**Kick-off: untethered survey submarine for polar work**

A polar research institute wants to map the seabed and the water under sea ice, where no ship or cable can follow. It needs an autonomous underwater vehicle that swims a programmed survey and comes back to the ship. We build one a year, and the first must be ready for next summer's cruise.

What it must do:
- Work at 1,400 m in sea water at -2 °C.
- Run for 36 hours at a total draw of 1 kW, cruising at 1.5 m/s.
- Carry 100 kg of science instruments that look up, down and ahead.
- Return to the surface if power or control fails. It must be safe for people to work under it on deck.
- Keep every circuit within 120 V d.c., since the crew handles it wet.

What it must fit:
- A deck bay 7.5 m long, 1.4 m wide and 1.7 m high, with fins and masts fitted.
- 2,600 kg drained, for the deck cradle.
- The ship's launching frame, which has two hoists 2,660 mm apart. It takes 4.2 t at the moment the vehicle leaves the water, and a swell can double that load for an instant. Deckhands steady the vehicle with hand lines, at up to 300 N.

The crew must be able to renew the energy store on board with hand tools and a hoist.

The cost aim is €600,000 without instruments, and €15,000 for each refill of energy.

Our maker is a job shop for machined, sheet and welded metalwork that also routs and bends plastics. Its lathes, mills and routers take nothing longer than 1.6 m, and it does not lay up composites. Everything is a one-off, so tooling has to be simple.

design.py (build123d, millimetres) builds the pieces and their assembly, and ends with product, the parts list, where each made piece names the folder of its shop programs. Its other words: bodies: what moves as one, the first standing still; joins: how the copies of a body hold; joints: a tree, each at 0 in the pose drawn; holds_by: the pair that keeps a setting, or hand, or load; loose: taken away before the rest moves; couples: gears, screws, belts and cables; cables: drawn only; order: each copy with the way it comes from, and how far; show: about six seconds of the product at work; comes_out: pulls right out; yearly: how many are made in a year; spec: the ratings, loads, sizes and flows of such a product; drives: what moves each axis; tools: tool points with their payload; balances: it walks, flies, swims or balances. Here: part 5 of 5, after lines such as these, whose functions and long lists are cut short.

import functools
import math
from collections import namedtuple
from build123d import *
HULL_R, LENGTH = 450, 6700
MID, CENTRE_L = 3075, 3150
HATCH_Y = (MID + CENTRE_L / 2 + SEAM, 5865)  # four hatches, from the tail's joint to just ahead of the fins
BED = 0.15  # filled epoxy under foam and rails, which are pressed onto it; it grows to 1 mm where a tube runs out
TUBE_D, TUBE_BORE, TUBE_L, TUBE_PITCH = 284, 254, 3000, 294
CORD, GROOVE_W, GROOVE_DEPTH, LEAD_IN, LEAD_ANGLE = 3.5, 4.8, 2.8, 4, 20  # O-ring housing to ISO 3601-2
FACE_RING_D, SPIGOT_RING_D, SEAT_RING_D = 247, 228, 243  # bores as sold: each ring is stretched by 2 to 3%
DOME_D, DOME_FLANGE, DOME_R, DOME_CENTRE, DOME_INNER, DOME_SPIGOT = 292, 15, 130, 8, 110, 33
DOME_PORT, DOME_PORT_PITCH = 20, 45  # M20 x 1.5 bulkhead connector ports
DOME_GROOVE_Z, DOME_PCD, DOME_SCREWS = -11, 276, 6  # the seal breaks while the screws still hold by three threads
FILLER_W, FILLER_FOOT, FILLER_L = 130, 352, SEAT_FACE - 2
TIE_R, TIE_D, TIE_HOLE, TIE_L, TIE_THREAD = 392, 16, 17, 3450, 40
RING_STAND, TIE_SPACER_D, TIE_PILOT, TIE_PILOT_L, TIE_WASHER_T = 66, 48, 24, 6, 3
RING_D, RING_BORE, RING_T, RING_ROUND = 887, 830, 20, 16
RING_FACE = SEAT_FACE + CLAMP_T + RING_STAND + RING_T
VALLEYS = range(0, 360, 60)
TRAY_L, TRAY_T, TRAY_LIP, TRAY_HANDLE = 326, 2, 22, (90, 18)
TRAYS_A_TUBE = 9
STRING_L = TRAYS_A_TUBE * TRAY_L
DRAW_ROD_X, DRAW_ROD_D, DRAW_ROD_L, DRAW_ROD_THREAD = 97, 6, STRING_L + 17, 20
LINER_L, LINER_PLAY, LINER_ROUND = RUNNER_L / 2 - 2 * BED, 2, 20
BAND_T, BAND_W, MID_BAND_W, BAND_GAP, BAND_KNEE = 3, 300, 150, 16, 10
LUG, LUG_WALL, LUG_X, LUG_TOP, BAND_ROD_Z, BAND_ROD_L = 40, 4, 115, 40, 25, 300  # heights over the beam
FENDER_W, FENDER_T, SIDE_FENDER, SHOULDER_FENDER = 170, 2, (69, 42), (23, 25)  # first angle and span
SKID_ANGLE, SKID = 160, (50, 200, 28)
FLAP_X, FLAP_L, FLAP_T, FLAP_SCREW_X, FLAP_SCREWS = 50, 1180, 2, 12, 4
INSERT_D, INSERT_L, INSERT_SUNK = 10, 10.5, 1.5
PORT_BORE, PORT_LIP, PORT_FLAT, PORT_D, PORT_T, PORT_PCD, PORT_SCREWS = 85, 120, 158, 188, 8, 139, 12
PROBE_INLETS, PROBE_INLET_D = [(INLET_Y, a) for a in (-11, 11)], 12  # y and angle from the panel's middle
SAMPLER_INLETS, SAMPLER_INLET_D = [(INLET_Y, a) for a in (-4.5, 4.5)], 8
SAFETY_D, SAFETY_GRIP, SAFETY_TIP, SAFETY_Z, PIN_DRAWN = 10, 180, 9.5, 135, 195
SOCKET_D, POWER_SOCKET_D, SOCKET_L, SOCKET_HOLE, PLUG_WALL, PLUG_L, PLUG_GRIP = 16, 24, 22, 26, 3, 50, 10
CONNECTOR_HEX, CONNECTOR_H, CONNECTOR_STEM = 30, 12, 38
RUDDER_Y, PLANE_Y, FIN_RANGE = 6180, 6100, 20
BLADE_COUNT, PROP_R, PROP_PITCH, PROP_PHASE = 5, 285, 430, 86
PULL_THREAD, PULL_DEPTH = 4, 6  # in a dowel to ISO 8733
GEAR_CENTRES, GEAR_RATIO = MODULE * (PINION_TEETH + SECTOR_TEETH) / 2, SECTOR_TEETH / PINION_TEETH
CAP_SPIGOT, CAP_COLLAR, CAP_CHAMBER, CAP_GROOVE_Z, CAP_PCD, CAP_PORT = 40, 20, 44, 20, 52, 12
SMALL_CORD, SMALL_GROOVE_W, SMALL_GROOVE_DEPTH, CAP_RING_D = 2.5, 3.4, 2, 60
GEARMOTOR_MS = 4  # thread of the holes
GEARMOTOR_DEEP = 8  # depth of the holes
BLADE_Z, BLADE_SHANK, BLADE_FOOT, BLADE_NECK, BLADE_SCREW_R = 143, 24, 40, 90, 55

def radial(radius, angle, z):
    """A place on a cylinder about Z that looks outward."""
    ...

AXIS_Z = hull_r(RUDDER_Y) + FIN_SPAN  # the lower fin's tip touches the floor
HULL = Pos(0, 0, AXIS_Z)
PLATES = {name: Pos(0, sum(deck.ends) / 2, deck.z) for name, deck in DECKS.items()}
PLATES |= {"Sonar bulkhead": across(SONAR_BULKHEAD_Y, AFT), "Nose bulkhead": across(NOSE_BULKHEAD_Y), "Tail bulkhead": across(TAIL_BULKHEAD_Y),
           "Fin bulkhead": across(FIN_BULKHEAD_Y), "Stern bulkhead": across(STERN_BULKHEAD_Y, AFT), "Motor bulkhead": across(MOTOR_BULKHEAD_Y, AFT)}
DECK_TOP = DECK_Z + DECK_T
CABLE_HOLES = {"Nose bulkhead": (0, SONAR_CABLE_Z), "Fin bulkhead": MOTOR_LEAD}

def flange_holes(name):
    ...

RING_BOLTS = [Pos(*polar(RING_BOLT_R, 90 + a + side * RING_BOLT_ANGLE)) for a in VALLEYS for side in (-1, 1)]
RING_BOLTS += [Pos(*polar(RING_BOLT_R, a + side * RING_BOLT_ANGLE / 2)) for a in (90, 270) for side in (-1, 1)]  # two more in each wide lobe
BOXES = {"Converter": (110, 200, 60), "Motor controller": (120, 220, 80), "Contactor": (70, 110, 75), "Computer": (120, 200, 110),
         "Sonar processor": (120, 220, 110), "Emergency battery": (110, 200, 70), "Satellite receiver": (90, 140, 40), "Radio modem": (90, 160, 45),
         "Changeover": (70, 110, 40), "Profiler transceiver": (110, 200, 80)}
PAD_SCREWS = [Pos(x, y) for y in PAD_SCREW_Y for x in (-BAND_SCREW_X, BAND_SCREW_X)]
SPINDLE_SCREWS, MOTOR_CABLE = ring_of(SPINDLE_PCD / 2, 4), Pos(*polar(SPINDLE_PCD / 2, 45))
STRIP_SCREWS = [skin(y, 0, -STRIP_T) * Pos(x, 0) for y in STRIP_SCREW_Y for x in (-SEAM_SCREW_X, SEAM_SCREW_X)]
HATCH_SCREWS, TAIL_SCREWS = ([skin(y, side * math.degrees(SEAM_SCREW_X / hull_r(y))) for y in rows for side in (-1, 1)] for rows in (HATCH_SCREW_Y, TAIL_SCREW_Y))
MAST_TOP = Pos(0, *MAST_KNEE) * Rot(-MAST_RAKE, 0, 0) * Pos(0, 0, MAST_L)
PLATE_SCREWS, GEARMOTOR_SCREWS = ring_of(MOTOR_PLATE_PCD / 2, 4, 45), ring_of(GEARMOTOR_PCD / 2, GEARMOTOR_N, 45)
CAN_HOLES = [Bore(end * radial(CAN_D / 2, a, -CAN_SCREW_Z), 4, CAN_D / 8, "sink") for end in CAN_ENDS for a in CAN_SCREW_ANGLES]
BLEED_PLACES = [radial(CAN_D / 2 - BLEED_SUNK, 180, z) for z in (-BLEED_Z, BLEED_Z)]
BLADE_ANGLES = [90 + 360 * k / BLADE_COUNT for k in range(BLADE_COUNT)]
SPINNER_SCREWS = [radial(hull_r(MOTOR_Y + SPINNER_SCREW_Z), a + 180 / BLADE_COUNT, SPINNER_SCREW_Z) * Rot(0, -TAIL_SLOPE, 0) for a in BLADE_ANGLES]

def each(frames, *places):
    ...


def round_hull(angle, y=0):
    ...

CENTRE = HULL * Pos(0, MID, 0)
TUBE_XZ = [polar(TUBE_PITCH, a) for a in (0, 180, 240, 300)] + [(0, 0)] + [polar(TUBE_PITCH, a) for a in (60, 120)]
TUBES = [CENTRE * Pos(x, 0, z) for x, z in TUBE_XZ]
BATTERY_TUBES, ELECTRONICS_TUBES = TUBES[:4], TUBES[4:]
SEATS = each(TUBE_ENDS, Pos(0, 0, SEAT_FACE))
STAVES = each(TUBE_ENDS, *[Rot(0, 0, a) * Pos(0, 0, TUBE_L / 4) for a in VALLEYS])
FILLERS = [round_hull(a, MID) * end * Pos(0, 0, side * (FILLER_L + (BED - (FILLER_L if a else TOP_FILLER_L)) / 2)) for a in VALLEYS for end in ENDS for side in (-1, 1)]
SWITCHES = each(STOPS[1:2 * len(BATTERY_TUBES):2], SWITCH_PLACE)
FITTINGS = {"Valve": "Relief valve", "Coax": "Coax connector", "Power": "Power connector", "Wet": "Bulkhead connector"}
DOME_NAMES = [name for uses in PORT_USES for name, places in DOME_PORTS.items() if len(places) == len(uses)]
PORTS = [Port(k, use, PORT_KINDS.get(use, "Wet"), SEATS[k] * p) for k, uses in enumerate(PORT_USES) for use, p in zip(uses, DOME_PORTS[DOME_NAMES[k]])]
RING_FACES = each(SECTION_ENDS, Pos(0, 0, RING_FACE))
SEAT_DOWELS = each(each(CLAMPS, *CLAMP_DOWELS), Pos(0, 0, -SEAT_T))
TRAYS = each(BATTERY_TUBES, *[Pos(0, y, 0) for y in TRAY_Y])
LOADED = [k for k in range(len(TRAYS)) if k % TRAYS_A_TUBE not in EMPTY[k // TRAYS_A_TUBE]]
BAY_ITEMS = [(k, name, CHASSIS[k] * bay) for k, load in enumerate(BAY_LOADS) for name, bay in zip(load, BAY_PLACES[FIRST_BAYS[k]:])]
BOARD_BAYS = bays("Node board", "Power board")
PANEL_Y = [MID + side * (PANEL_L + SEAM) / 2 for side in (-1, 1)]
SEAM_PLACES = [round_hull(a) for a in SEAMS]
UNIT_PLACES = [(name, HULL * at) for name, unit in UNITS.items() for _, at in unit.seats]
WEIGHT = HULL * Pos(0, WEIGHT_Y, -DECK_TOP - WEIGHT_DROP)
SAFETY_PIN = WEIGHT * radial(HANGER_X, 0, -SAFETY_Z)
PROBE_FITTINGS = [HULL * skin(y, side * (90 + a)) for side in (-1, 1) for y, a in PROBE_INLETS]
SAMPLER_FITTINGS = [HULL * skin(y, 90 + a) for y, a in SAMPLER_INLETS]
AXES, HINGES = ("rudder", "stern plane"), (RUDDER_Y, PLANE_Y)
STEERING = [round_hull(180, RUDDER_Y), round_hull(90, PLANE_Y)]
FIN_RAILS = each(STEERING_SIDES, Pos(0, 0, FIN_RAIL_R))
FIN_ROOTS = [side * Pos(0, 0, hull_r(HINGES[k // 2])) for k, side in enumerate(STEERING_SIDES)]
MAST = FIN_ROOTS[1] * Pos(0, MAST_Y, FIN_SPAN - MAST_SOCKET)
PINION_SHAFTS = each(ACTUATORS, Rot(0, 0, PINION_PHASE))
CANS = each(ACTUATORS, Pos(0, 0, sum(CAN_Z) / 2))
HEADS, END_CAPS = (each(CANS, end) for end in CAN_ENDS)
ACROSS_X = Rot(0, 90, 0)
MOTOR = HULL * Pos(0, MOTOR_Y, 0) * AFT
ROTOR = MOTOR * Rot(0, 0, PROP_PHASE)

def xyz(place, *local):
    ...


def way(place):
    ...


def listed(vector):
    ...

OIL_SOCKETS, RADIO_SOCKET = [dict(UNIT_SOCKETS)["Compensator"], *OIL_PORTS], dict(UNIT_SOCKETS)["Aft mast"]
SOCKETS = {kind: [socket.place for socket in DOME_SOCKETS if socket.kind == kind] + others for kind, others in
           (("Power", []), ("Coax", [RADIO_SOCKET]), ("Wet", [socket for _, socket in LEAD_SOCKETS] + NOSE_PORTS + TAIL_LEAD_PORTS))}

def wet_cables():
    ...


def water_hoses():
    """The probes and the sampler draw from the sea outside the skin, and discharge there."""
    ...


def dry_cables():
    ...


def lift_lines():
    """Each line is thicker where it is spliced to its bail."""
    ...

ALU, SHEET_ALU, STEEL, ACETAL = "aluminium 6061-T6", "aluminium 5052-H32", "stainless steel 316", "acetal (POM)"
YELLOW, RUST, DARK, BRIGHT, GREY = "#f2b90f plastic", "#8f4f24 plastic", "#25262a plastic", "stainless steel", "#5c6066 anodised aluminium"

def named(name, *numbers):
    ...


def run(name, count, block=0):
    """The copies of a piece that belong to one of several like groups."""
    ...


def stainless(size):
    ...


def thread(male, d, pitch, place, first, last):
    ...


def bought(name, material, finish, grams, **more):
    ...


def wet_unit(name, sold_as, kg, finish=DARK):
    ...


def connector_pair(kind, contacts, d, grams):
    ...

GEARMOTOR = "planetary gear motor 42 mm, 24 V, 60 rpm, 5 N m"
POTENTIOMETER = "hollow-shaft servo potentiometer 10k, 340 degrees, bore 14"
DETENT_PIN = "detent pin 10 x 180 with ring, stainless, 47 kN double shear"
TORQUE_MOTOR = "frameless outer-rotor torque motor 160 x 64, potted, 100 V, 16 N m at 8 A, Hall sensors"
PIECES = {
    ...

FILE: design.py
    **wet_unit("Depth sensor", "quartz depth sensor, 2000 m, 24 V 1 W", 1.2, BRIGHT),
    **wet_unit("Compensator", "spring-loaded oil compensator, 0.4 l, 0.4 bar", 1.8, "grey plastic"),
    **wet_unit("Tail junction box", "oil-filled junction box, 15 keyed ports of 8 contacts, 250 V 5 A, 3 hose ports, fill and bleed plugs", 8, "grey plastic"),
    "Fin antenna": bought("submersible satellite navigation antenna", "PVC", DARK, 250),
    **connector_pair("Wet", "8 contacts, 250 V 5 A", SOCKET_D, 40),
    **connector_pair("Power", "3 contacts 250 V 20 A and 6 for signals", POWER_SOCKET_D, 70),
    **connector_pair("Coax", "coaxial, 50 ohm, 2 GHz", SOCKET_D, 40),
    **{name: bought(f"flanged skin fitting for hose {d}", "PVC", DARK, grams) for name, d, grams in (("Probe fitting", PROBE_INLET_D, 2), ("Sampler fitting", SAMPLER_INLET_D, 1.3))},
    "Hose union": bought("union for oil-filled hose 10, M16 x 1.5, with face seal", STEEL, BRIGHT, 50, threads=[thread(False, SOCKET_D, 1.5, Pos(), 0, -PLUG_GRIP)]),
    "Relief valve": bought("relief valve with vacuum test port and face seal, M20 x 1.5, opens outward at 0.3 bar", STEEL, BRIGHT, 150,
                           threads=[thread(True, DOME_PORT, 1.5, Pos(), 0, -CONNECTOR_STEM)]),
    "Bulkhead grommet": bought("rubber grommet 40 x 32 for 10 mm plate", "rubber CR", "black rubber", 9, flexible=True),
    "Disc spring stack": bought("32 disc springs DIN 2093 A, 31.5 x 16.3 x 1.75, in sets of four, 5.6 mm travel", "Inconel 718", BRIGHT, 261),
    "Bearing spring": bought("wave spring washer 25.5 x 33 x 0.5, free height 2.5, 100 N at 1.5", "Inconel X-750", BRIGHT, 1.5),
    "Back-up ring": bought("back-up ring ISO 3601-4, scarf-cut, 254 x 248.4 x 1.4", "PTFE", "white plastic", 7, flexible=True),
    "Rail dowel": bought("pull dowel ISO 8733 6 m6 x 24, with M4 pulling thread and air flat, stainless A4", STEEL, BRIGHT, 4.5,
                         threads=[thread(False, PULL_THREAD, 0.7, Pos(), 0, PULL_DEPTH)]),
    "Safety pin": bought(DETENT_PIN, STEEL, BRIGHT, 125),
    "Safety ring": bought(DETENT_PIN, STEEL, BRIGHT, 2),
    "Eye nut": bought("eye nut DIN582 M6, stainless A4", STEEL, BRIGHT, 25, threads=[thread(False, DRAW_ROD_D, 1, Pos(), 0, 8.5)]),
    "Thread insert": bought("solid thread insert M6 in M10, stainless A4", STEEL, BRIGHT, 4,
                            threads=[thread(True, INSERT_D, 1.5, Pos(), 0, INSERT_L), thread(False, 6, 1, Pos(), INSERT_L, 0)]),
    "Bleed screw": bought("sealing screw M5 x 6, button head with its own seal, stainless A4", STEEL, BRIGHT, 2, threads=[thread(True, 5, 0.8, Pos(), 0, -6)]),
    "Anode": bought("zinc disc anode 70 x 20", "zinc", "zinc", 450),
    "Eye bolt": bought("eye bolt DIN580 M16, 700 kg, stainless A4", STEEL, BRIGHT, 280, threads=[thread(True, 16, 2, Pos(), 0, -27)]),
    "Gearbox": bought(GEARMOTOR, "steel and zinc", "steel", 350, threads=[thread(False, GEARMOTOR_MS, 0.7, p, 0, -GEARMOTOR_DEEP) for p in GEARMOTOR_SCREWS]),
    "Fin motor": bought(GEARMOTOR, "zinc steel", "grey zinc steel", 340),
    "Gearmotor shaft": bought(GEARMOTOR, "steel C45", "steel", 11.8),
    "Potentiometer": bought(POTENTIOMETER, "PA6", DARK, 15),
    "Potentiometer rotor": bought(POTENTIOMETER, "PA6", "white plastic", 3),
    "Shaft seal": bought("rotary shaft seal 12 x 22 x 7, type A, nbr", "rubber", "black rubber", 4.1),
    "Hose elbow": bought("swivel elbow for oil-filled hose 10, M12, with face seal", STEEL, BRIGHT, 60, threads=[thread(True, CAP_PORT, 1.75, Pos(), 0, -12)]),
    "Stator": bought(TORQUE_MOTOR, "steel", DARK, 4600),
    "Magnet ring": bought(TORQUE_MOTOR, "steel", "steel", 1900),
    "Shaft bearing inner": {"bought": "BEARING 6001"},
    "Shaft bearing outer": {"bought": "BEARING 6001"},
    "Rotor bearing inner": {"bought": "BEARING 6205", "material": "zirconia ceramic, radial clearance C4", "finish": "white plastic"},
    "Rotor bearing outer": {"bought": "BEARING 6205", "material": "zirconia ceramic, radial clearance C4", "finish": "white plastic"},
    **{name: {"bought": f"O-ring, cord {cord}, bore {bore} unstretched, 70 Shore A", "material": "rubber NBR", "finish": "black rubber"} for name, bore, cord in
       (("Seat O-ring", SEAT_RING_D, CORD), ("Face O-ring", FACE_RING_D, CORD), ("Spigot O-ring", SPIGOT_RING_D, CORD), ("Cap O-ring", CAP_RING_D, SMALL_CORD))},
    **{name: bought(f"slotted spring pin ISO 8752 {size}, stainless", "stainless spring steel 301", BRIGHT, grams) for name, size, grams in
       (("Hub pin", "6 x 30", 4), ("Fin pin", "6 x 30", 4), ("Pinion pin", "4 x 24", 1.5))},
    **{name: bought(f"grooved pin ISO 8745 {size}, stainless", STEEL, BRIGHT, grams) for name, size, grams in
       (("Ring dowel", "10 x 30", 18), ("Seat dowel", "8 x 30", 12), ("Stop pin", "8 x 30", 12))},

    # All screws go in with a medium thread locker, which also keeps them from seizing in the aluminium
    **{name: stainless(size) for name, size in {
        "Dome screw": "ISO4762 M6x25", "Board screw": "ISO4762 M3x8", "Chassis screw": "ISO4762 M4x10", "Standoff": "STANDOFF M3x12",
        "Tie washer": "ISO7089 M16", "Tie nut": "ISO7040 M16", "Pad screw": "ISO4762 M16x65", "Key screw": "ISO4762 M8x35", "Band screw": "ISO7380 M8x16",
        "Band rod": "ROD M10x300", "Band nut": "ISO7040 M10", "Draw nut": "ISO7040 M6", "Switch screw": "ISO4762 M4x12", "Hatch screw": "ISO10642 M6x20",
        "Line flap screw": "ISO7380 M6x12", "Ring bolt": "ISO4762 M10x30", "Flange screw": "ISO4762 M6x16", "Trim screw": "ISO4762 M8x30",
        "Keeper screw": "ISO4762 M10x35", "Strip screw": "ISO7380 M6x20", "Panel screw": "ISO10642 M6x20", "Port screw": "ISO7380 M5x16",
        "Rail screw": "ISO4762 M8x25", "Spar screw": "ISO4762 M5x35", "Sector screw": "ISO4762 M6x16", "Can screw": "ISO10642 M4x10",
        "Gearmotor screw": "ISO4762 M4x12", "Plate screw": "ISO4762 M4x12", "Set screw": "ISO4026 M5x6", "Potentiometer screw": "ISO4762 M3x16",
        "Actuator screw": "ISO4762 M6x30", "Socket screw": "ISO4762 M4x10",
        "Spindle screw": "ISO4762 M8x20", "Spindle nut": "ISO10511 M20x1.5", "Blade screw": "ISO4762 M6x60", "Spinner screw": "ISO10642 M4x20"}.items()},
}


def joined(kind, firsts, seconds):
    """Pairs two lists; each copy of the shorter one takes an equal share of the longer."""
    count = max(len(firsts), len(seconds))
    return [[firsts[k * len(firsts) // count], seconds[k * len(seconds) // count], kind] for k in range(count)]


def one(*names):
    return [name + "-1" for name in names]


def frame_welds():
    # TIG fillet welds, in a jig; spacers are clamped between the fin and stern bulkheads
    welds = []
    for k, (end, plates) in enumerate((("Nose", ("Sonar bulkhead", "Nose bulkhead")), ("Tail", ("Tail bulkhead", "Fin bulkhead", "Stern bulkhead", "Motor bulkhead")))):
        longerons, rails = run(f"{end} longeron", 4), run(f"{end} rail", 4)
        welds += joined("weld", longerons + rails, named("Frame ring", k)) + joined("weld", longerons, one(f"{end} bulkhead"))
        welds += joined("weld", longerons, one(f"{end} upper deck", f"{end} lower deck"))
        welds += [weld for plate in one(*plates) for weld in joined("weld", rails, [plate])]
    welds += [weld for plate in one("Tail bulkhead", "Fin bulkhead") for weld in joined("weld", one("Receiver deck", "Navigator deck"), [plate])]
    welds += joined("weld", run("Pin hanger", 2), one("Nose lower deck"))
    return welds + joined("weld", one("Sonar shroud"), one("Sonar bulkhead", "Backing ring")) + joined("weld", one("Eye post"), one("Nose upper deck"))


BANDS = run("End band", 2) + one("Middle band")
FILLER_COPIES = run("Top filler", 4) + run("Filler", len(FILLERS) - 4)
SEAT_MIDDLES = dict(zip(run("Seat", len(SEATS)), map(xyz, SEATS)))
STAVE_MIDDLES = dict(zip(run("Jacket", len(STAVES)), [xyz(stave, 0, TUBE_D / 2, 0) for stave in STAVES]))
FILLER_MIDDLES = dict(zip(FILLER_COPIES, [xyz(filler, FILLER_W / 2, TIE_R, 0) for filler in FILLERS]))
PANEL_MIDDLES = dict(zip(run("Centre panel", 8) + run("Shoulder panel", 4),
                         [round_hull(a, y) for angles in ([a - 30 for a in VALLEYS[2:]], (35, -35)) for y in PANEL_Y for a in angles]))


def glued_near(copy, point, middles):
    """Glues a copy to the two others whose middles lie nearest to the point."""
    return joined("glue", [copy], sorted((other for other in middles if other != copy), key=lambda other: (middles[other] - point).length)[:2])


JOINS = [
    # Epoxy bonds the tubes, seats, foam and centre skin into one bundle; a jig holds the seats of each end in one plane
    *joined("glue", run("Jacket", len(STAVES)), run("Pressure tube", 7)), *joined("glue", run("Seat", 14), run("Pressure tube", 7)),
    *joined("glue", run("Bedding ring", 14), run("Seat", 14)), *joined("glue", run("Bedding ring", 14), run("Pressure tube", 7)),
    *[join for stave in run("Jacket", 12, 4) for join in glued_near(stave, STAVE_MIDDLES[stave], STAVE_MIDDLES)],
    *[join for filler, middle in FILLER_MIDDLES.items() for join in glued_near(filler, middle, STAVE_MIDDLES)],
    *[join for panel, middle in PANEL_MIDDLES.items() for join in glued_near(panel, xyz(middle, 0, 0, HULL_R), FILLER_MIDDLES)],
    *joined("glue", run("Slip sheet", 2), named("Top filler", 1, 2, 0, 3)), *joined("glue", run("Nut bar", 4), one("Lift beam")),
    *joined("glue", run("Liner", 8), run("Pressure tube", 4)), *joined("glue", run("Liner roof", 8), run("Pressure tube", 4)),
    *joined("glue", run("Runner", 4), run("Liner", 8)), *joined("glue", run("Leak sensor", 14), run("Pressure tube", 7)),
    *joined("glue", run("Tray end", 2 * len(TRAYS)), run("Tray", len(TRAYS))), *joined("glue", run("Pack plug", len(LOADED)), named("Battery pack", *range(1, 2 * len(LOADED), 2))),
    *joined("glue", run("Pack pad", 2 * len(LOADED)), [end for k in LOADED for end in run("Tray end", 2, k)]),
    *joined("glue", run("Draw nut", 8), named("Tray end", *range(0, 2 * len(TRAYS), 2 * TRAYS_A_TUBE))),  # so that the rods stand still under the eye nuts
    *joined("glue", run("Chassis rail", 12), named("Pressure tube", 4, 5, 6)), *joined("glue", run("End cushion", 14), run("End stop", 14)),
    *joined("snap", run("Bulkhead grommet", 2), one(*CABLE_HOLES)),
    # Standoffs, pins and seals are sold oversize, and are drawn at the size of their holes
    *joined("press", run("Standoff", 4 * len(BOARD_BAYS)), [f"Chassis-{k + 1}" for k, name, _ in BAY_ITEMS if name not in BOXES]),
    *joined("press", run("Ring dowel", 4), run("Section ring", 2)),
    *joined("press", run("Seat dowel", len(SEAT_DOWELS)), [min(SEAT_MIDDLES, key=lambda seat: (SEAT_MIDDLES[seat] - xyz(dowel)).length) for dowel in SEAT_DOWELS]),
    *joined("glue", run("Side fender", 2) + run("Shoulder fender", 2) + run("Skid", 2), one("End band")),
    *joined("weld", run("Lift bail", 2), run("Lift pad", 2)), *joined("weld", run("Band lug", 6), BANDS),
    *frame_welds(),
    *joined("glue", one("Nose window", "Tail window"), one("Nose top panel", "Top hatch")), *joined("glue", one("Keeper shim"), one("Keeper")),
    *joined("glue", run("Probe fitting", 4), one("Nose starboard panel", "Nose port panel")), *joined("glue", run("Sampler fitting", 2), one("Nose port panel")),
    *joined("press", run("Rail dowel", 16), one("Fin bulkhead", "Stern bulkhead") * 4),
    *joined("press", run("Stock bush", 4), run("Rudder rail", 2) + run("Plane rail", 2)),
    *joined("press", run("Pinion bush", 2), one("Rudder rail", "Plane rail")), *joined("press", run("Stop pin", 2), one("Rudder rail", "Plane rail")),
    *joined("press", run("Hub pin", 4), one("Rudder stock", "Plane stock")),
    *joined("press", run("Fin pin", 12), [copy for k in range(4) for copy in (f"Spar-{2 * k + 1}", *[one("Rudder stock", "Plane stock")[k // 2]] * 2)]),
    *joined("glue", one("Fin mast"), one("Mast fin", "Fin antenna")),
    *joined("press", run("Pinion pin", 2), run("Output shaft", 2)), *joined("press", run("Potentiometer rotor", 2), run("Output shaft", 2)),
    *joined("press", run("Shaft bearing inner", 2), run("Output shaft", 2)), *joined("press", run("Shaft seal", 2), run("Actuator head", 2)),
    *joined("glue", one("Stator"), one("Spindle")), *joined("glue", one("Magnet ring"), one("Rotor hub")),
    *joined("press", run("Rotor bearing outer", 2), one("Rotor hub")),
]

UP, DOWN, AHEAD, ASTERN, PORT, STARBOARD = (Vector(v) for v in ((0, 0, 1), (0, 0, -1), (0, -1, 0), (0, 1, 0), (1, 0, 0), (-1, 0, 0)))
OUTWARD, BAY_WAY = (AHEAD, ASTERN), 105


def put(names, side=None, travel=100):
    names = [names] if isinstance(names, str) else names
    return {"put": names, "from": listed(side), "travel": travel} if side else {"put": names}


def put_along(name, *moves):
    return {"put": [name], "path": [listed(move) for move in moves]}


def built(name, steps, side, travel):
    return [{"group": name, "steps": steps}, put("@" + name, side, travel)]


def singly(names, places, travel=40):
    return [put(name, way(place), travel) for name, place in zip(names, places)]


def through_bay(name, place):
    """In from the side under the upper longerons, and then home along its axis."""
    out, (x, _, z) = way(place), place.position
    rise = [UP * (AXIS_Z + BAY_WAY - z), (STARBOARD if x < -1 else PORT) * 2 * HULL_R]
    return put_along(name, *[out * 80] * (abs(out.Z) < 0.5), *rise)


def first_of(name, steps):
    return [{"group": name, "steps": steps}, put("@" + name)]


def nth(names, k):
    """The copy that stands at place k of a list of pieces."""
    return f"{names[k]}-{names[:k + 1].count(names[k])}"


def tube_steps(k):
    steps = [put(f"Pressure tube-{k + 1}")]
    for end, side in enumerate(OUTWARD):
        n = 2 * k + end
        steps.append(put(f"Leak sensor-{n + 1}", side, 200))
        if k < len(BATTERY_TUBES):
            steps += [put_along(f"Liner roof-{n + 1}", DOWN * LINER_PLAY, side * TUBE_L / 2), put_along(f"Liner-{n + 1}", UP * (LINER_PLAY - BED), side * TUBE_L / 2)]
        else:
            steps.append(put(run("Chassis rail", 2, n - 2 * len(BATTERY_TUBES)), side, TUBE_L / 2))
    steps += [put(f"Runner-{k + 1}", AHEAD, TUBE_L)] * (k < len(BATTERY_TUBES))
    for n, side in enumerate(OUTWARD, 2 * k + 1):
        seat = [put(f"Seat-{n}"), put(f"Seat O-ring-{n}", -side, 40), put(f"Back-up ring-{n}", -side, 40)]
        steps += [put(f"Bedding ring-{n}", side, 20), *built(f"seat {n}", seat, side, 50)]
    return steps + singly(run("Jacket", 12, k), each(STAVES[12 * k:], Rot(-90, 0, 0)))


def tray_steps(k):
    steps = [put(f"Tray-{k + 1}"), put(run("Tray end", 2, k), UP, 150)]
    if k in LOADED:
        steps += [put(name, UP, 150) for name in run("Pack pad", 2, LOADED.index(k)) + run("Battery pack", 2, LOADED.index(k)) + named("Pack plug", LOADED.index(k))]
    return steps


def string_steps(k):
    first, *others = range(k * TRAYS_A_TUBE, (k + 1) * TRAYS_A_TUBE)
    steps = [*first_of(f"tray {first + 1}", tray_steps(first)), put(run("Draw rod", 2, k), ASTERN, 2 * TRAY_L), put(run("Draw nut", 2, k), AHEAD, 20)]
    steps += [step for n in others for step in built(f"tray {n + 1}", tray_steps(n), ASTERN, STRING_L - (n - first - 1) * TRAY_L)]
    return built(f"string {k + 1}", [*steps, put(run("Eye nut", 2, k), ASTERN, 20)], ASTERN, 2 * RING_FACE)


def chassis_steps(k):
    steps = [put(f"Chassis-{k + 1}"), put(run("Chassis socket", 2, k), UP), put(run("Socket screw", 4, k), UP, 20), put(named("Socket cap", k), AHEAD, 20)]
    seen = []
    for chassis, name, _ in BAY_ITEMS:
        like = sum((other in BOXES) == (name in BOXES) for other in seen)
        seen.append(name)
        if chassis == k:
            steps += [] if name in BOXES else [put(run("Standoff", 4, like), DOWN, 20)]
            steps += [put(f"{name}-{seen.count(name)}", UP), put(run("Chassis screw" if name in BOXES else "Board screw", 4, like), UP, 20)]
    return built(f"chassis {k + 1}", steps, ASTERN, 2 * RING_FACE)


def dome_steps(k):
    """The ties stay made up: an outer dome is drawn off its spigot, moved toward the middle, taken out through the section ring and then unplugged."""
    side, (x, z), fittings = OUTWARD[k % 2], TUBE_XZ[k // 2], [FITTINGS[port.kind] for port in PORTS]
    stop = [put(f"End stop-{k + 1}"), put(f"End cushion-{k + 1}", -side, 20)]
    plugs, probe = [], named("Probe plug", k // 2) * (k % 2)
    if k // 2 >= len(SWITCHES):
        plugs = [put(named("Dome plug", k - 2 * len(SWITCHES)) + probe, side, 250)]
    elif k % 2:
        stop += [put(named("Tube switch", k // 2), side, 20), put(run("Switch screw", 2, k // 2), side, 20)]
        plugs = [put_along(name, UP * 15, side * 250) for name in run("Switch plug", 2, k // 2) + probe]
    cap = [put(nth(DOME_NAMES, k)), put(f"Spigot O-ring-{k + 1}", -side, 40), *[put(nth(fittings, n), side, 40) for n, port in enumerate(PORTS) if port.seat == k]]
    inward = Vector(x, 0, z) * ((RING_BORE - DOME_D) / 2 - 2 - TUBE_PITCH) / TUBE_PITCH
    return [*built(f"stop {k + 1}", stop, side, 250), put_along(f"Face O-ring-{k + 1}", side * RING_STAND, inward + side, side * 100), *plugs,
            {"group": f"dome {k + 1}", "steps": cap}, put_along(f"@dome {k + 1}", side * (DOME_SPIGOT + 2), inward + side * 25, side * 200),
            put(run("Dome screw", DOME_SCREWS, k), side, 40)]


def band_steps(k, side, travel):
    """A band goes on sprung open."""
    return [*built(f"band {k + 1}", [put(BANDS[k]), put(run("Band lug", 2, k), UP, 30)], side, travel), put(f"Band rod-{k + 1}", PORT, BAND_ROD_L),
            *[put(nut, out, 30) for nut, out in zip(run("Band nut", 2, k), (PORT, STARBOARD))]]


def centre_steps():
    steps = first_of("tube 5", tube_steps(4))
    for k in (2, 3, 0, 1, 5, 6):
        steps += built(f"tube {k + 1}", tube_steps(k), (TUBES[k].position - CENTRE.position).normalized(), 300)
    steps += [*singly(FILLER_COPIES, each(FILLERS, Rot(-90, 0, 0)), 150), put(run("Tie rod", 6), AHEAD, TIE_L)]
    for k, side in enumerate(OUTWARD):
        steps += [put(names, side, 250) for names in (run("Seat dowel", 12, k), run("Tie clamp", 6, k), run("Tie spacer", 6, k), named("Section ring", k),
                                                      run("Ring dowel", 2, k), run("Tie washer", 6, k), run("Disc spring stack", 6, k), run("Tie nut", 6, k))]
    steps += [step for k in range(len(BATTERY_TUBES)) for step in string_steps(k)] + [step for k in range(3) for step in chassis_steps(k)]
    steps += [step for k in range(len(SEATS))[::-1] for step in dome_steps(k)]
    beam = [put("Lift beam-1"), put(run("Nut bar", 4) + one("Beam key"), DOWN, 30), put(run("Key screw", 2), DOWN, 40)]
    steps += [put(run("Slip sheet", 2), UP), *built("beam", beam, UP, 100), *singly(PANEL_MIDDLES, PANEL_MIDDLES.values(), 100),
              *band_steps(2, AHEAD, 2000), put(run("Band screw", 4), UP, 30)]
    for k, side in enumerate(OUTWARD):
        steps += [*band_steps(k, side, 500), {"group": f"lift point {k + 1}", "steps": [put(f"Lift pad-{k + 1}"), put(f"Lift bail-{k + 1}", UP, 40)]},
                  put_along(f"@lift point {k + 1}", -side * BAND_W / 2, UP * 100), put(run("Pad screw", len(PAD_SCREWS), k), UP, 70)]
    steps += [put(run("Anode", 2, 2), UP, 40), put(named("Trim screw", 12, 13), UP, 40)]
    angles = [side * (first + span / 2) for first, span in (SIDE_FENDER, SHOULDER_FENDER) for side in (1, -1)] + [-SKID_ANGLE, SKID_ANGLE]
    return steps + [*singly(run("Side fender", 2) + run("Shoulder fender", 2) + run("Skid", 2), map(round_hull, angles)),
                    put(run("Line flap", 4), UP), put(run("Line flap screw", 4 * FLAP_SCREWS), UP, 30)]


def unit_steps(end):
    """Bolts down the units of the nose (0) or the tail (1); those between the decks come in from the side."""
    steps, seen = [], []
    for k, (name, place) in enumerate(UNIT_PLACES):
        seen.append(name)
        copy, (x, y, z), out = f"{name}-{seen.count(name)}", place.position, way(place)
        if (y > MID) != end:
            continue
        if name == "Collision sonar":
            steps.append(put_along(copy, ASTERN * 230, UP * 600))
        elif abs(out.Y) > 0.5:
            steps.append(put_along(copy, out * 30, Vector(x, 0, 0 if x else z - AXIS_Z).normalized() * 600))
        elif out.Z > 0 and z < AXIS_Z:
            steps.append(put_along(copy, UP * 45, Vector(x, 0, 0).normalized() * 600))
        else:
            steps.append(put(copy, out, 400))
        for screw_copy, hole in zip(run("Flange screw", 4, k), flange_holes(name)):
            if abs(out.Y) > 0.5:
                head = xyz(place * hole)
                aside = PORT * head.X if abs(head.X) > abs(x) > 0 else UP * (head.Z - z)
                steps.append(put_along(screw_copy, out * 30, aside.normalized() * 2 * HULL_R))
            else:
                steps.append(through_bay(screw_copy, place) if out.Z > 0 and z < AXIS_Z else put(screw_copy, out, 40))
    steps += [put_along(copy, DOWN * 20, side * 300) for name in ("Trim weight", "Anode") for copy, side in zip(run(name, 2, end), (STARBOARD, PORT))]
    return steps + [put(run("Trim screw", 4, end) + named("Trim screw", 8 + 2 * end, 9 + 2 * end), DOWN, 40)]


def nose_steps():
    return [put("Frame ring-1"), put(run("Nose longeron", 4), AHEAD), put("Nose upper deck-1", UP), put("Nose lower deck-1", DOWN), put("Eye post-1", UP),
            put(run("Pin hanger", 2), DOWN), put("Nose bulkhead-1", AHEAD), *singly(run("Nose rail", 4), SEAM_PLACES, 100),
            *[put(name, AHEAD) for name in one("Sonar bulkhead", "Sonar shroud", "Backing ring")],
            put("Bulkhead grommet-1", AHEAD, 20), *unit_steps(0)]


def actuator_steps(k):
    """Potentiometer and bearing are pressed onto the bare shaft, which stands on the anvil. That set slides into the head, and the gearmotor into the shaft."""
    out = way(STEERING[k])
    shaft = [put(f"Output shaft-{k + 1}"), put(named("Potentiometer", k) + named("Potentiometer rotor", k), out, 80),
             put(named("Shaft bearing inner", k) + named("Shaft bearing outer", k), out, 70)]
    motor = [put([f"{name}-{k + 1}" for name in ("Gearbox", "Fin motor", "Gearmotor shaft")]), put(f"Motor plate-{k + 1}", out, 40), put(run("Gearmotor screw", 4, k), out, 20)]
    cap = [put(f"Actuator end cap-{k + 1}"), put(f"Cap O-ring-{2 * k + 2}", out, 30)]
    return [put(f"Actuator head-{k + 1}"), *built(f"{AXES[k]} output shaft", shaft, -out, 120), put(run("Potentiometer screw", 2, k), -out, 60),
            put(f"Shaft seal-{k + 1}", out, 60), put(f"Cap O-ring-{2 * k + 1}", -out, 30),
            *built(f"{AXES[k]} gearmotor", motor, -out, 30), put(run("Plate screw", 4, k), -out, 20),
            put(run("Set screw", 2, k), way(PINION_SHAFTS[k] * ACROSS_X), 40), put(f"Actuator can-{k + 1}", -out, 230),
            *built(f"{AXES[k]} end cap", cap, -out, 60), *singly(run("Can screw", len(CAN_HOLES), k), [CANS[k] * b.at for b in CAN_HOLES], 20),
            put(run("Bleed screw", 2, k), way(CANS[k] * BLEED_PLACES[0]), 20),
            put(f"Pinion-{k + 1}", out, 60), put(f"Pinion pin-{k + 1}", way(PINION_SHAFTS[k] * ACROSS_X), 40)]


def rail_fixings(n):
    """Shim, dowels and screws at each end of a fin rail."""
    return [put(run("Rail shim", 2, n), way(FIN_RAILS[n]), 200),
            *[put(run(name, 2, end), side, 30) for name in ("Rail dowel", "Rail screw") for end, side in enumerate(OUTWARD, 2 * n)]]


def spar_steps(n):
    return [put(run("Spar", 2, n), way(FIN_RAILS[n]), 30), put(run("Spar screw", 2, n), way(FIN_RAILS[n] * ACROSS_X), 40)]


def steering_steps(k):
    out, side, name = way(STEERING[k]), way(STEERING[k] * ACROSS_X), ("Rudder", "Plane")[k]
    sector = [put(f"Sector-{k + 1}"), put(f"Sector hub-{k + 1}", -out, 30), put(run("Sector screw", 4, k), -out, 25)]
    stock_set = [put(f"{name} stock-1"), *built(f"{AXES[k]} sector", sector, out, 400), put(f"Stock collar-{k + 1}", -out, 400), put(run("Hub pin", 2, k), side, 50)]
    gear_rail = [put(f"{name} rail-1"), put(named("Stock bush", 2 * k) + named("Pinion bush", k) + named("Stop pin", k), -out, 40), *spar_steps(2 * k)]
    return [*built(f"{AXES[k]} motor rail", [put(f"{name} rail-2"), put(f"Stock bush-{2 * k + 2}", out, 30), *spar_steps(2 * k + 1)], -out, 200),
            *rail_fixings(2 * k + 1), *built(f"{AXES[k]} actuator", actuator_steps(k), out, 500),
            put(run("Actuator screw", 4, k), -out, 40), put(f"Hose elbow-{k + 1}", -out, 30), *built(f"{AXES[k]} stock", stock_set, out, 800),
            *built(f"{AXES[k]} gear rail", gear_rail, out, 330), *rail_fixings(2 * k)]


def tail_steps():
    return [put("Frame ring-2"), put(run("Tail longeron", 4), ASTERN), put("Tail upper deck-1", UP), put("Tail lower deck-1", DOWN), put("Tail bulkhead-1", ASTERN),
            put(one("Receiver deck", "Navigator deck"), ASTERN), put("Fin bulkhead-1", ASTERN), put("Tail rail-1", way(SEAM_PLACES[0])),
            put("Stern bulkhead-1", -way(SEAM_PLACES[0]), 400), *singly(named("Tail rail", 1, 2, 3), SEAM_PLACES[1:], 100), put("Motor bulkhead-1", ASTERN),
            *singly(run("Thread insert", 4 * len(HATCH_SCREWS)), each(SEAM_PLACES, *HATCH_SCREWS)), put("Bulkhead grommet-2", ASTERN, 20),
            *steering_steps(0), *steering_steps(1), *unit_steps(1)]


QUARTERS = [round_hull(a) for a in (90, 270, 0, 180)]


def skin_steps():
    """The nose's side panels go on first, so that a hand reaches their hoses."""
    steps = [*singly(one("Nose port panel", "Nose starboard panel"), QUARTERS, 600), *singly(run("Probe fitting", 4) + run("Sampler fitting", 2), PROBE_FITTINGS + SAMPLER_FITTINGS),
             *singly(one("Nose top panel", "Nose belly panel"), QUARTERS[2:], 600), *singly(run("Tail side panel", 2) + one("Tail top panel", "Tail belly panel"), QUARTERS, 600),
             *singly(run("Seam strip", 4), SEAM_PLACES), *singly(run("Strip screw", 4 * len(STRIP_SCREWS)), each(SEAM_PLACES, *STRIP_SCREWS)),
             *singly(run("Panel screw", 4 * len(TAIL_SCREWS)), each(SEAM_PLACES, *TAIL_SCREWS)),
             put("Nose port-1", AHEAD), put(run("Port screw", PORT_SCREWS), AHEAD, 30), put(one("Nose window", "Eye bolt"), UP, 300),
             {"group": "top fin", "steps": [put("Mast fin-1"), put("Fin mast-1", UP), put("Fin antenna-1", way(MAST * MAST_TOP), 40)]}]
    fins, flaps = ["Lower fin-1", "@top fin", "Side fin-1", "Side fin-2"], run("Rudder flap", 2) + run("Plane flap", 2)
    for k, root in enumerate(FIN_ROOTS):
        steps += [put(flaps[k], way(root), 280), put(fins[k], way(root), 280), put(run("Fin pin", 3, k), way(root * ACROSS_X), 50)]
    return steps


def hatch_steps():
    """They go on last. For a change of batteries they come off, and the tail is unplugged, unbolted and drawn back whole, with its fins."""
    return [*singly(run("Side hatch", 2) + one("Top hatch", "Belly hatch"), QUARTERS, 600), put("Tail window-1", UP, 300),
            *singly(run("Hatch screw", 4 * len(HATCH_SCREWS)), each(SEAM_PLACES, *HATCH_SCREWS))]


def propeller_steps():
    front, back = (named("Rotor bearing inner", k) + named("Rotor bearing outer", k) for k in (0, 1))
    rotor = [put("Rotor hub-1"), put(front, AHEAD, 130), put(back, ASTERN, 40), put("Magnet ring-1", AHEAD, 90)]
    motor = [put("Spindle-1"), put("Stator-1", ASTERN, 180), *built("rotor", rotor, ASTERN, 200),
             *[put(name, ASTERN, 40) for name in one("Bearing spring", "Bearing collar", "Spindle nut")]]
    screws = [put_along(name, AHEAD * 40, (xyz(MOTOR * p) - xyz(MOTOR)).normalized() * HULL_R) for name, p in zip(run("Spindle screw", 4), SPINDLE_SCREWS)]
    return [*built("motor", motor, ASTERN, 30), *screws, *singly(run("Blade", BLADE_COUNT), [ROTOR * radial(0, a, BLADE_Z) for a in BLADE_ANGLES], 70),
            put(run("Blade screw", BLADE_COUNT), ASTERN, 70), put("Spinner-1", ASTERN, 40), *singly(run("Spinner screw", BLADE_COUNT), each([ROTOR], *SPINNER_SCREWS))]


def plug_steps(under_hatches):
    plugs = [pair for name, sockets in (*((f"{kind} plug", places) for kind, places in SOCKETS.items()), ("Hose union", OIL_SOCKETS)) for pair in zip(run(name, len(sockets)), sockets)]
    return [through_bay(name, socket * Pos(0, 0, SOCKET_L + PLUG_L / 2 - PLUG_GRIP)) if abs(socket.position.Z - AXIS_Z) < DECK_TOP + 1 else put(name, way(socket), 20)
            for name, socket in plugs if (MID < socket.position.Y < HATCH_Y[1]) == under_hatches]


def ring_bolt_steps(k):
    return singly(run("Ring bolt", len(RING_BOLTS), k), each([RING_FACES[k]], *RING_BOLTS))


def steering_body(k):
    name = ("Rudder", "Plane")[k]
    return [f"{name} stock-1", *run(f"{name} flap", 2), *named("Sector", k), *named("Sector hub", k), *named("Stock collar", k), *run("Sector screw", 4, k),
            *run("Hub pin", 2, k), *named("Fin pin", *[6 * k + n for n in (1, 2, 4, 5)])]


def pinion_body(k):
    return [f"{name}-{k + 1}" for name in ("Output shaft", "Gearmotor shaft", "Potentiometer rotor", "Shaft bearing inner", "Pinion", "Pinion pin")] + run("Set screw", 2, k)


product = {
    "name": "Autosub 2 autonomous underwater vehicle",
    "yearly": 1,
    "pieces": PIECES,
    "bodies": {
        "hull": ["Pressure tube-5"],
        "propeller": [*one("Rotor hub", "Magnet ring", "Spinner"), *run("Rotor bearing outer", 2),
                      *[copy for name in ("Blade", "Blade screw", "Spinner screw") for copy in run(name, BLADE_COUNT)]],
        **{axis: steering_body(k) for k, axis in enumerate(AXES)},
        **{f"{axis} pinion": pinion_body(k) for k, axis in enumerate(AXES)},
        "abort weight": one("Abort weight", "Keeper", "Keeper shim", "Keeper screw"),
        "safety pin": one("Safety pin", "Safety ring"),
    },
    "joins": JOINS,
    "joints": [
        {"name": "propeller", "type": "hinge", "on": "hull", "moves": "propeller", "at": listed(xyz(MOTOR, 0, 0, BLADE_Z)), "axis": listed(ASTERN)},
        *[{"name": axis, "type": "hinge", "on": "hull", "moves": axis, "at": listed(xyz(STEERING[k])), "axis": listed(way(STEERING[k])), "range": [-FIN_RANGE, FIN_RANGE]}
          for k, axis in enumerate(AXES)],
        *[{"name": f"{axis} pinion", "type": "hinge", "on": "hull", "moves": f"{axis} pinion", "at": listed(xyz(HEADS[k])), "axis": listed(way(STEERING[k]))}
          for k, axis in enumerate(AXES)],
        {"name": "safety pin", "type": "slide", "on": "hull", "moves": "safety pin", "at": listed(xyz(SAFETY_PIN)), "axis": listed(PORT), "range": [0, PIN_DRAWN], "loose": True},
        {"name": "abort", "type": "slide", "on": "hull", "moves": "abort weight", "at": listed(xyz(WEIGHT)), "axis": listed(DOWN), "range": [0, 115],
         "comes_out": True, "holds_by": one("Abort magnet", "Keeper shim")},
    ],
    "couples": [{"follows": f"{axis} pinion", "drive": axis, "ratio": -GEAR_RATIO, "between": named("Pinion", k) + named("Sector", k)} for k, axis in enumerate(AXES)],
    "drives": [
        # 1.7 m/s takes 280 rpm and 13 N m, 2 m/s takes 330 rpm and 18 N m
        {"joint": "propeller", "by": one("Stator", "Magnet ring"), "rated": 16, "peak": 32, "speed": 2000, "brake": False},
        # 5 N m through 7 to 1 at 90%, and a quarter more at the driver's limit; the controller holds the rate to 20 degrees a second
        *[{"joint": axis, "by": named("Gearbox", k) + named("Gearmotor shaft", k), "rated": 31, "peak": 39, "speed": 20, "brake": False} for k, axis in enumerate(AXES)],
    ],
    "tools": [{"on": "Nose lower deck-1", "at": listed(xyz(HULL * PLATES["Nose lower deck"])), "payload_kg": 100}],
    # It swims: the water carries it, and its weight under the centre of buoyancy keeps it upright. Out of the water it hangs from its bails or lies in a cradle
    "balances": True,
    # Battery bus, 70 to 112 V, 12 A in cruise and 27 A at most: 62 fused packs, two bus wires in each tube, the tube's own 10 A fuse and two-pole relay,
    #   and a feed of its own from its aft dome to the power tube's. The power board fuses each feed again, and each load; it reports volts and amps
    #   to the power tube's node through an optocoupler, so that the bus stays apart from the 24 V rails.
    # Standby rail, 24 V 0.35 A at most: the changeover takes it from the control rail whenever that is live, and else from the emergency battery.
    #   So the battery gives only the two seconds of a start, and a flat battery or its blown fuse drops nothing under way. Stop circuit, fore beacon
    #   with flasher, and tail beacon have a fused outlet each; pressure switches keep beacons and flasher off under water. With the main supply lost
    #   the battery's whole 10 Ah in ice-cold water runs them for 28 h. It lies in the last bay, just inside the control tube's aft dome.
    # Stop circuit, 24 V 0.1 A: standby rail, tail junction box, isolator on the deck, sensor rail's lead, power board, and two cores of each feed to
    #   the relays' coils. With the isolator out, or a feed unplugged, the bus voltage stays inside the battery tubes; the isolator's second pole
    #   turns the changeover off. The safety pin goes in first.
    # Propeller, 16 A in the phases at most, which takes 19 A from a bus of 70 V (11 A at 2 m/s): 25 A fuse and 23 A plug on the power board,
    #   contactor, held by the power tube's node, motor controller, and one lead with the phases and the Hall cores from the aft dome through the
    #   spindle's flange. The fullest battery tube then gives 8 A.
    # Control rail, 24 V 12 A, from the first converter by the fore domes: computer, satellite receiver, radio modem and node boards, linked by RS-485.
    #   Two nodes drive the gearmotors (2.8 A each, limited at 3.6 A) and read their potentiometers through the oil-filled hoses; one holds the abort
    #   magnet (0.4 A) and one frees the float, by way of the nose junction box. The computer reads depth sensor, navigator, modem and collision sonar.
    #   Fin antenna and aft mast have a coaxial lead each.
    # Science rail and sensor rail, 24 V 12 A each, from the other converters: the science tube; and sonars, probes, sampler and camera, on three
    #   contacts a pole, by the junction boxes and the trunk between them. In the science tube the sonar processor works the multibeam's two
    #   transducers, and the profiler's transceiver the sub-bottom one, on a screened pair by way of the nose junction box.
    # Inside each wired dome the connectors' tails make a service loop, and end in a keyed plug on the tube's switch or on the chassis' end.
    # Leak probes lie at both ends of all seven tubes; those of the battery tubes reach the power tube's node by the feeds. A leak, excess depth or a
    #   silent node drops the contactor and the abort magnet.
    # Oil: compensator, tail junction box, a hose to each actuator's end cap, and past the gearmotor and the motor plate's slots to the shaft seal.
    # The trunk gets its plugs after it is threaded, and the fin antenna's lead on the bench; that plug then passes the skin and the fin bulkhead's slot
    #   on a draw cord, and is mated through the top hatch's opening.
    "cables": wet_cables() + water_hoses() + dry_cables() + lift_lines(),
    "order": [
        *centre_steps(),
        *built("nose", nose_steps(), AHEAD, 300), *ring_bolt_steps(0),
        *built("tail", tail_steps(), ASTERN, 300), *ring_bolt_steps(1),
        *plug_steps(False), *propeller_steps(), *skin_steps(), *plug_steps(True), *hatch_steps(),
        *built("weight", [put("Abort weight-1"), put("Keeper-1", UP, 30), put("Keeper shim-1", UP, 30), put("Keeper screw-1", UP, 60)], DOWN, 200),
        put(one("Safety pin", "Safety ring"), PORT, PIN_DRAWN),
    ],
    "show": [
        {"move": {"propeller": 720, "stern plane": FIN_RANGE}, "seconds": 1.5, "steady": True},
        {"move": {"propeller": 1440, "stern plane": 0, "rudder": FIN_RANGE}, "seconds": 1.5, "steady": True},
        {"move": {"propeller": 2400, "stern plane": -FIN_RANGE, "rudder": -FIN_RANGE}, "seconds": 2, "steady": True},
        {"move": {"propeller": 2880, "stern plane": 0, "rudder": 0}, "seconds": 1, "steady": True},
    ],
    "spec": {"grams": 2_300_000, "size": [None, LENGTH, None], "volts": 112, "watts": 1000, "run_hours": 36},
}
